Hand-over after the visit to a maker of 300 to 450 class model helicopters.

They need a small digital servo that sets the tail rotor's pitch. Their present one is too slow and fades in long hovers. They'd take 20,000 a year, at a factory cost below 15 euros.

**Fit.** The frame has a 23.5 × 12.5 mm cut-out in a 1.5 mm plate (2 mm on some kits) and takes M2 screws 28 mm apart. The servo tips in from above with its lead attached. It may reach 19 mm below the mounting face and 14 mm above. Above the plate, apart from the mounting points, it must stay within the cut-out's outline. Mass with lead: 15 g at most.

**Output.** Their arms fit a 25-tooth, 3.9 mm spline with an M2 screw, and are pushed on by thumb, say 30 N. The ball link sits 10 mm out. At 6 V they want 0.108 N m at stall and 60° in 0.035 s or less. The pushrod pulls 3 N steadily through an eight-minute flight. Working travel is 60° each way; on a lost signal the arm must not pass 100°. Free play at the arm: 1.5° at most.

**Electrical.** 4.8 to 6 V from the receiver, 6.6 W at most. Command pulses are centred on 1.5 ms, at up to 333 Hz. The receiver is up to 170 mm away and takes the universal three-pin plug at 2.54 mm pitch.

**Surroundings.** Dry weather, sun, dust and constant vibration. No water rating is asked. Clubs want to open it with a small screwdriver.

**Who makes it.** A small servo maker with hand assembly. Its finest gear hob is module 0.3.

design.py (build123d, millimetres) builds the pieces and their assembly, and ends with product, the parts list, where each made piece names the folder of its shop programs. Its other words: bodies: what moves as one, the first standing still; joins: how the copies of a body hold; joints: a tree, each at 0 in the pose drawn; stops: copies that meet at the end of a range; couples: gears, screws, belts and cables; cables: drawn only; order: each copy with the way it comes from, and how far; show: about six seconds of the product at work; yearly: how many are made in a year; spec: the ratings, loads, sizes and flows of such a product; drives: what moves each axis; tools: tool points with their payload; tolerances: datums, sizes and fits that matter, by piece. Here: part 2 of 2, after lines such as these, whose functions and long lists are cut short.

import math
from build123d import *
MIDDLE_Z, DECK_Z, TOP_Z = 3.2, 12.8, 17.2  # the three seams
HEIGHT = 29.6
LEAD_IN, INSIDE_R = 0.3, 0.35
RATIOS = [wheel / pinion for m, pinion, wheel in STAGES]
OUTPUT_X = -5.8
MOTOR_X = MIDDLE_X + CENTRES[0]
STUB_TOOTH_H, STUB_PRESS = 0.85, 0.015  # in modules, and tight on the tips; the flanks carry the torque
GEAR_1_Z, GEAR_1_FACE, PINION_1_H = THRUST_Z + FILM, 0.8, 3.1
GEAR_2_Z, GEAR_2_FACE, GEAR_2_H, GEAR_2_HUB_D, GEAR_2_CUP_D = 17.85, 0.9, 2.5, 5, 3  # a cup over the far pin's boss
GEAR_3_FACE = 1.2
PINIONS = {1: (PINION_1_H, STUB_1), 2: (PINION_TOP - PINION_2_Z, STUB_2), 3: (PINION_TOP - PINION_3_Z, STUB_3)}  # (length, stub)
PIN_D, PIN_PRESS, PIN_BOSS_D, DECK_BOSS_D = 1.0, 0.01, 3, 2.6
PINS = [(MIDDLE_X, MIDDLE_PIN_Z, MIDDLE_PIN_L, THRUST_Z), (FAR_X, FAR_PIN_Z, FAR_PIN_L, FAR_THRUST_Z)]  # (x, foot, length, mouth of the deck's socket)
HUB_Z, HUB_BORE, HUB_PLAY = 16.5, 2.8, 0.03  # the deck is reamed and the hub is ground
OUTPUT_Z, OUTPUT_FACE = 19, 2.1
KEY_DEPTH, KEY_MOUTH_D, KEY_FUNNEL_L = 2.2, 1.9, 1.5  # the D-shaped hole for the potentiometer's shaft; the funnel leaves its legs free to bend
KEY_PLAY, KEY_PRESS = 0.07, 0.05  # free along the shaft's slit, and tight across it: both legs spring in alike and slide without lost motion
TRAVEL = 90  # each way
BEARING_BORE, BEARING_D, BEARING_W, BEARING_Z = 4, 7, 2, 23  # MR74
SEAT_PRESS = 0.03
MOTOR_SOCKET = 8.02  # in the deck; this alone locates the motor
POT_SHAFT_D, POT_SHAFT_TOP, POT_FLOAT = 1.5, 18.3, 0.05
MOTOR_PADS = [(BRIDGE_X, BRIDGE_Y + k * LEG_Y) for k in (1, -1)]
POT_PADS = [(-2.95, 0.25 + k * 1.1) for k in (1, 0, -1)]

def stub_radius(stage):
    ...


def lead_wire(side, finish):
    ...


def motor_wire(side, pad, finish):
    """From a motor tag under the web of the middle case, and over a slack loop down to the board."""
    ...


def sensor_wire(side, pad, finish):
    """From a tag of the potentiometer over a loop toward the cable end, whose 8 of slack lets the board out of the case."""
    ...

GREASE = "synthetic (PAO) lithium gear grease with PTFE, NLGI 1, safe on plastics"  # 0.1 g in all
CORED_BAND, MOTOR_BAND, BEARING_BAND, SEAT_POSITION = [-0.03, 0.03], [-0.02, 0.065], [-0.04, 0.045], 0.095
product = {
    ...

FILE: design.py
    "couples": [
        {"follows": "third gear", "drive": "output", "ratio": -RATIOS[3], "between": ["Third pinion-1", "Output gear-1"]},
        {"follows": "second gear", "drive": "third gear", "ratio": -RATIOS[2], "between": ["Second pinion-1", "Third gear-1"]},
        {"follows": "first gear", "drive": "second gear", "ratio": -RATIOS[1], "between": ["First pinion-1", "Second gear-1"]},
        {"follows": "rotor", "drive": "first gear", "ratio": -RATIOS[0], "between": ["Motor pinion-1", "First gear-1"]},
    ],
    # At 6 V: 1.16 mN m behind the bridge x 142.9 x 65% (greased) gives 0.108 N m at stall, a third of it for good; 49000 rpm gives 60 deg in 0.029 s.
    "drives": [{"joint": "output", "by": ["Motor can-1", "Motor shaft-1"], "rated": 0.036, "peak": 0.108, "speed": 2060, "brake": False}],
    "tools": [{"on": "Output gear-1", "at": [OUTPUT_X, 0, HEIGHT], "payload_kg": 0.3}],  # the pushrod's 3 N act on the user's 10 mm arm, 0.03 N m; here on the axis
    # Rails: 4.8 to 6 V, 1.1 A at stall, from the receiver through the plug and the red and black wires to J1; 3.3 V, 10 mA from regulator U2.
    # Command: orange wire, J1.1, R1, controller U1. Motor: H-bridge Q1 to Q4 (2.9 A; it drives, brakes or coasts, and is interlocked), M1, red and blue wires.
    # Potentiometer: 3.3 V, wiper to the controller's converter, and ground, at RV1 by three wires. No brake or stop button: pulling the plug stops it.
    # The controller's program, which sets the neutral, keeps short of the stops, brakes the motor to a stop before reversing it and cuts a long stall, is not part of this design.
    "cables": [
        lead_wire(1, "#ff7a30 plastic"),
        lead_wire(0, "#d8142d plastic"),
        lead_wire(-1, "black plastic"),
        *[motor_wire(*wire) for wire in zip((1, -1), MOTOR_PADS, ("red plastic", "blue plastic"))],
        *[sensor_wire(*wire) for wire in zip((1, 0, -1), POT_PADS, ("red plastic", "white plastic", "black plastic"))],
    ],
    "order": [
        {"put": ["Gear deck-1"]},
        {"put": ["Middle pin-1", "Far pin-1"], "from": [0, 0, 1], "travel": 10},  # an anvil backs each socket from below
        {"group": "motor", "steps": [
            {"put": ["Motor can-1", "Motor shaft-1"]},
            {"put": ["Motor pinion-1"], "from": [0, 0, 1], "travel": 4}]},  # a gauge holds it flush with the shaft's end while it cures
        {"put": ["@motor"], "from": [0, 0, -1], "travel": 8},  # its tags across the case
        {"put": ["Potentiometer body-1", "Potentiometer shaft-1"], "from": [0, 0, -1], "travel": 10},  # with its shaft turned to mid-track
        {"put": ["Middle case-1"], "from": [0, 0, -1], "travel": 14},
        *[{"group": f"{gear.lower()} gear", "steps": [
            {"put": [f"{gear} gear-1"]},
            {"put": [f"{gear} pinion-1"], "from": [0, 0, way], "travel": 4}]} for gear, way in (("First", 1), ("Second", 1), ("Third", -1))],
        # Each gear is greased on its pin or hub, its thrust faces and its teeth as it goes in; motor and potentiometer stay dry
        {"put": ["@first gear"], "from": [0, 0, 1], "travel": 12, "grease": GREASE},
        {"put": ["@second gear"], "from": [0, 0, 1], "travel": 10, "grease": GREASE},
        {"group": "output gear", "steps": [
            {"put": ["Output gear-1"]},
            {"put": ["Stop pin-1"], "from": [0, 0, -1], "travel": 6}]},
        {"put": ["@output gear"], "from": [0, 0, 1], "travel": 12, "grease": GREASE},  # stop pin toward the cable end
        {"put": ["@third gear"], "from": [0, 0, 1], "travel": 14, "grease": GREASE},
        {"group": "top", "steps": [
            {"put": ["Top cover-1"]},
            {"put": ["Bearing inner ring-1", "Bearing outer ring-1"], "from": [0, 0, -1], "travel": 10}]},
        {"put": ["@top"], "from": [0, 0, 1], "travel": 16},  # the output shaft finds its bearing first, then the pins their sockets, then the lips
        # The grommet is threaded on the lead and all wires are soldered before the board is stuck down; wires have no step here
        {"group": "base", "steps": [
            {"put": ["Bottom cover-1"]},
            {"put": ["Board pad-1"], "from": [0, 0, 1], "travel": 6},
            {"put": ["Control board-1"], "from": [0, 0, 1], "travel": 6},
            {"put": ["Grommet-1"], "from": [0, 0, 1], "travel": 6}]},
        {"put": ["@base"], "from": [0, 0, -1], "travel": 8},
        {"put": [f"Case screw-{k}" for k in range(1, 5)], "from": [0, 0, -1], "travel": 24},
        {"put": ["Label-1"], "from": [0, 0, 1], "travel": 8},
        {"put": ["Plug housing-1", "Plug contact-1", "Plug contact-2", "Plug contact-3"], "from": [1, 0, 0], "travel": 10},
    ],
    "show": [
        {"move": {"output": 60}, "seconds": 1},
        {"move": {"output": -60}, "seconds": 1.4},
        {"move": {"output": 15}, "seconds": 0.6},
        {"move": {"output": -15}, "seconds": 0.4},
        {"move": {"output": TRAVEL - 5}, "seconds": 1},
        {"move": {"output": 5 - TRAVEL}, "seconds": 1.2},
        {"move": {"output": 0}, "seconds": 0.8},
    ],
    # The seats that set the gears' centres, the potentiometer's key and the pinions' stubs are held closer than usual
    "tolerances": {
        "Gear deck": {"features": [
            *[{"at": [x, 0, foot + LEAD_IN], "d": PIN_D - PIN_PRESS, "size": CORED_BAND, "position": SEAT_POSITION} for x, foot, _, _ in PINS],
            {"at": [MOTOR_X, 0, DECK_Z], "d": MOTOR_SOCKET, "size": MOTOR_BAND, "position": SEAT_POSITION}]},
        "Top cover": {"features": [
            *[{"at": [x, 0, foot + length - LEAD_IN], "d": PIN_D, "size": CORED_BAND, "position": SEAT_POSITION} for x, foot, length, _ in PINS],
            {"at": [OUTPUT_X, 0, BEARING_Z + BEARING_W / 2], "d": BEARING_D - SEAT_PRESS, "size": BEARING_BAND}]},
        "Output gear": {"features": [{"at": [0, (KEY_PRESS - POT_SHAFT_D) / 2, HUB_Z - OUTPUT_Z + KEY_FUNNEL_L], "size": CORED_BAND}]},
        **{f"{gear} pinion": {"features": [{"at": [0, 0, PINIONS[stage][1] - LEAD_IN], "d": 2 * stub_radius(stage) + STUB_PRESS, "size": "js7"}]}
           for stage, gear in enumerate(("First", "Second", "Third"), 1)},
        **{f"{gear} gear": {"features": [{"at": [stub_radius(stage), 0, top - LEAD_IN], "size": "H7"}]}
           for stage, gear, top in ((1, "First", GEAR_1_FACE), (2, "Second", GEAR_2_H), (3, "Third", GEAR_3_FACE))},
    },
    "spec": {
        "grams": 13.4,  # without the lead's wires
        "volts": 6,
        "watts": 6.6,
        "loads": [{"joint": "output", "newton_metres": 0.108}],
        "mates": [["Output gear-1", "M2"]],
    },
}
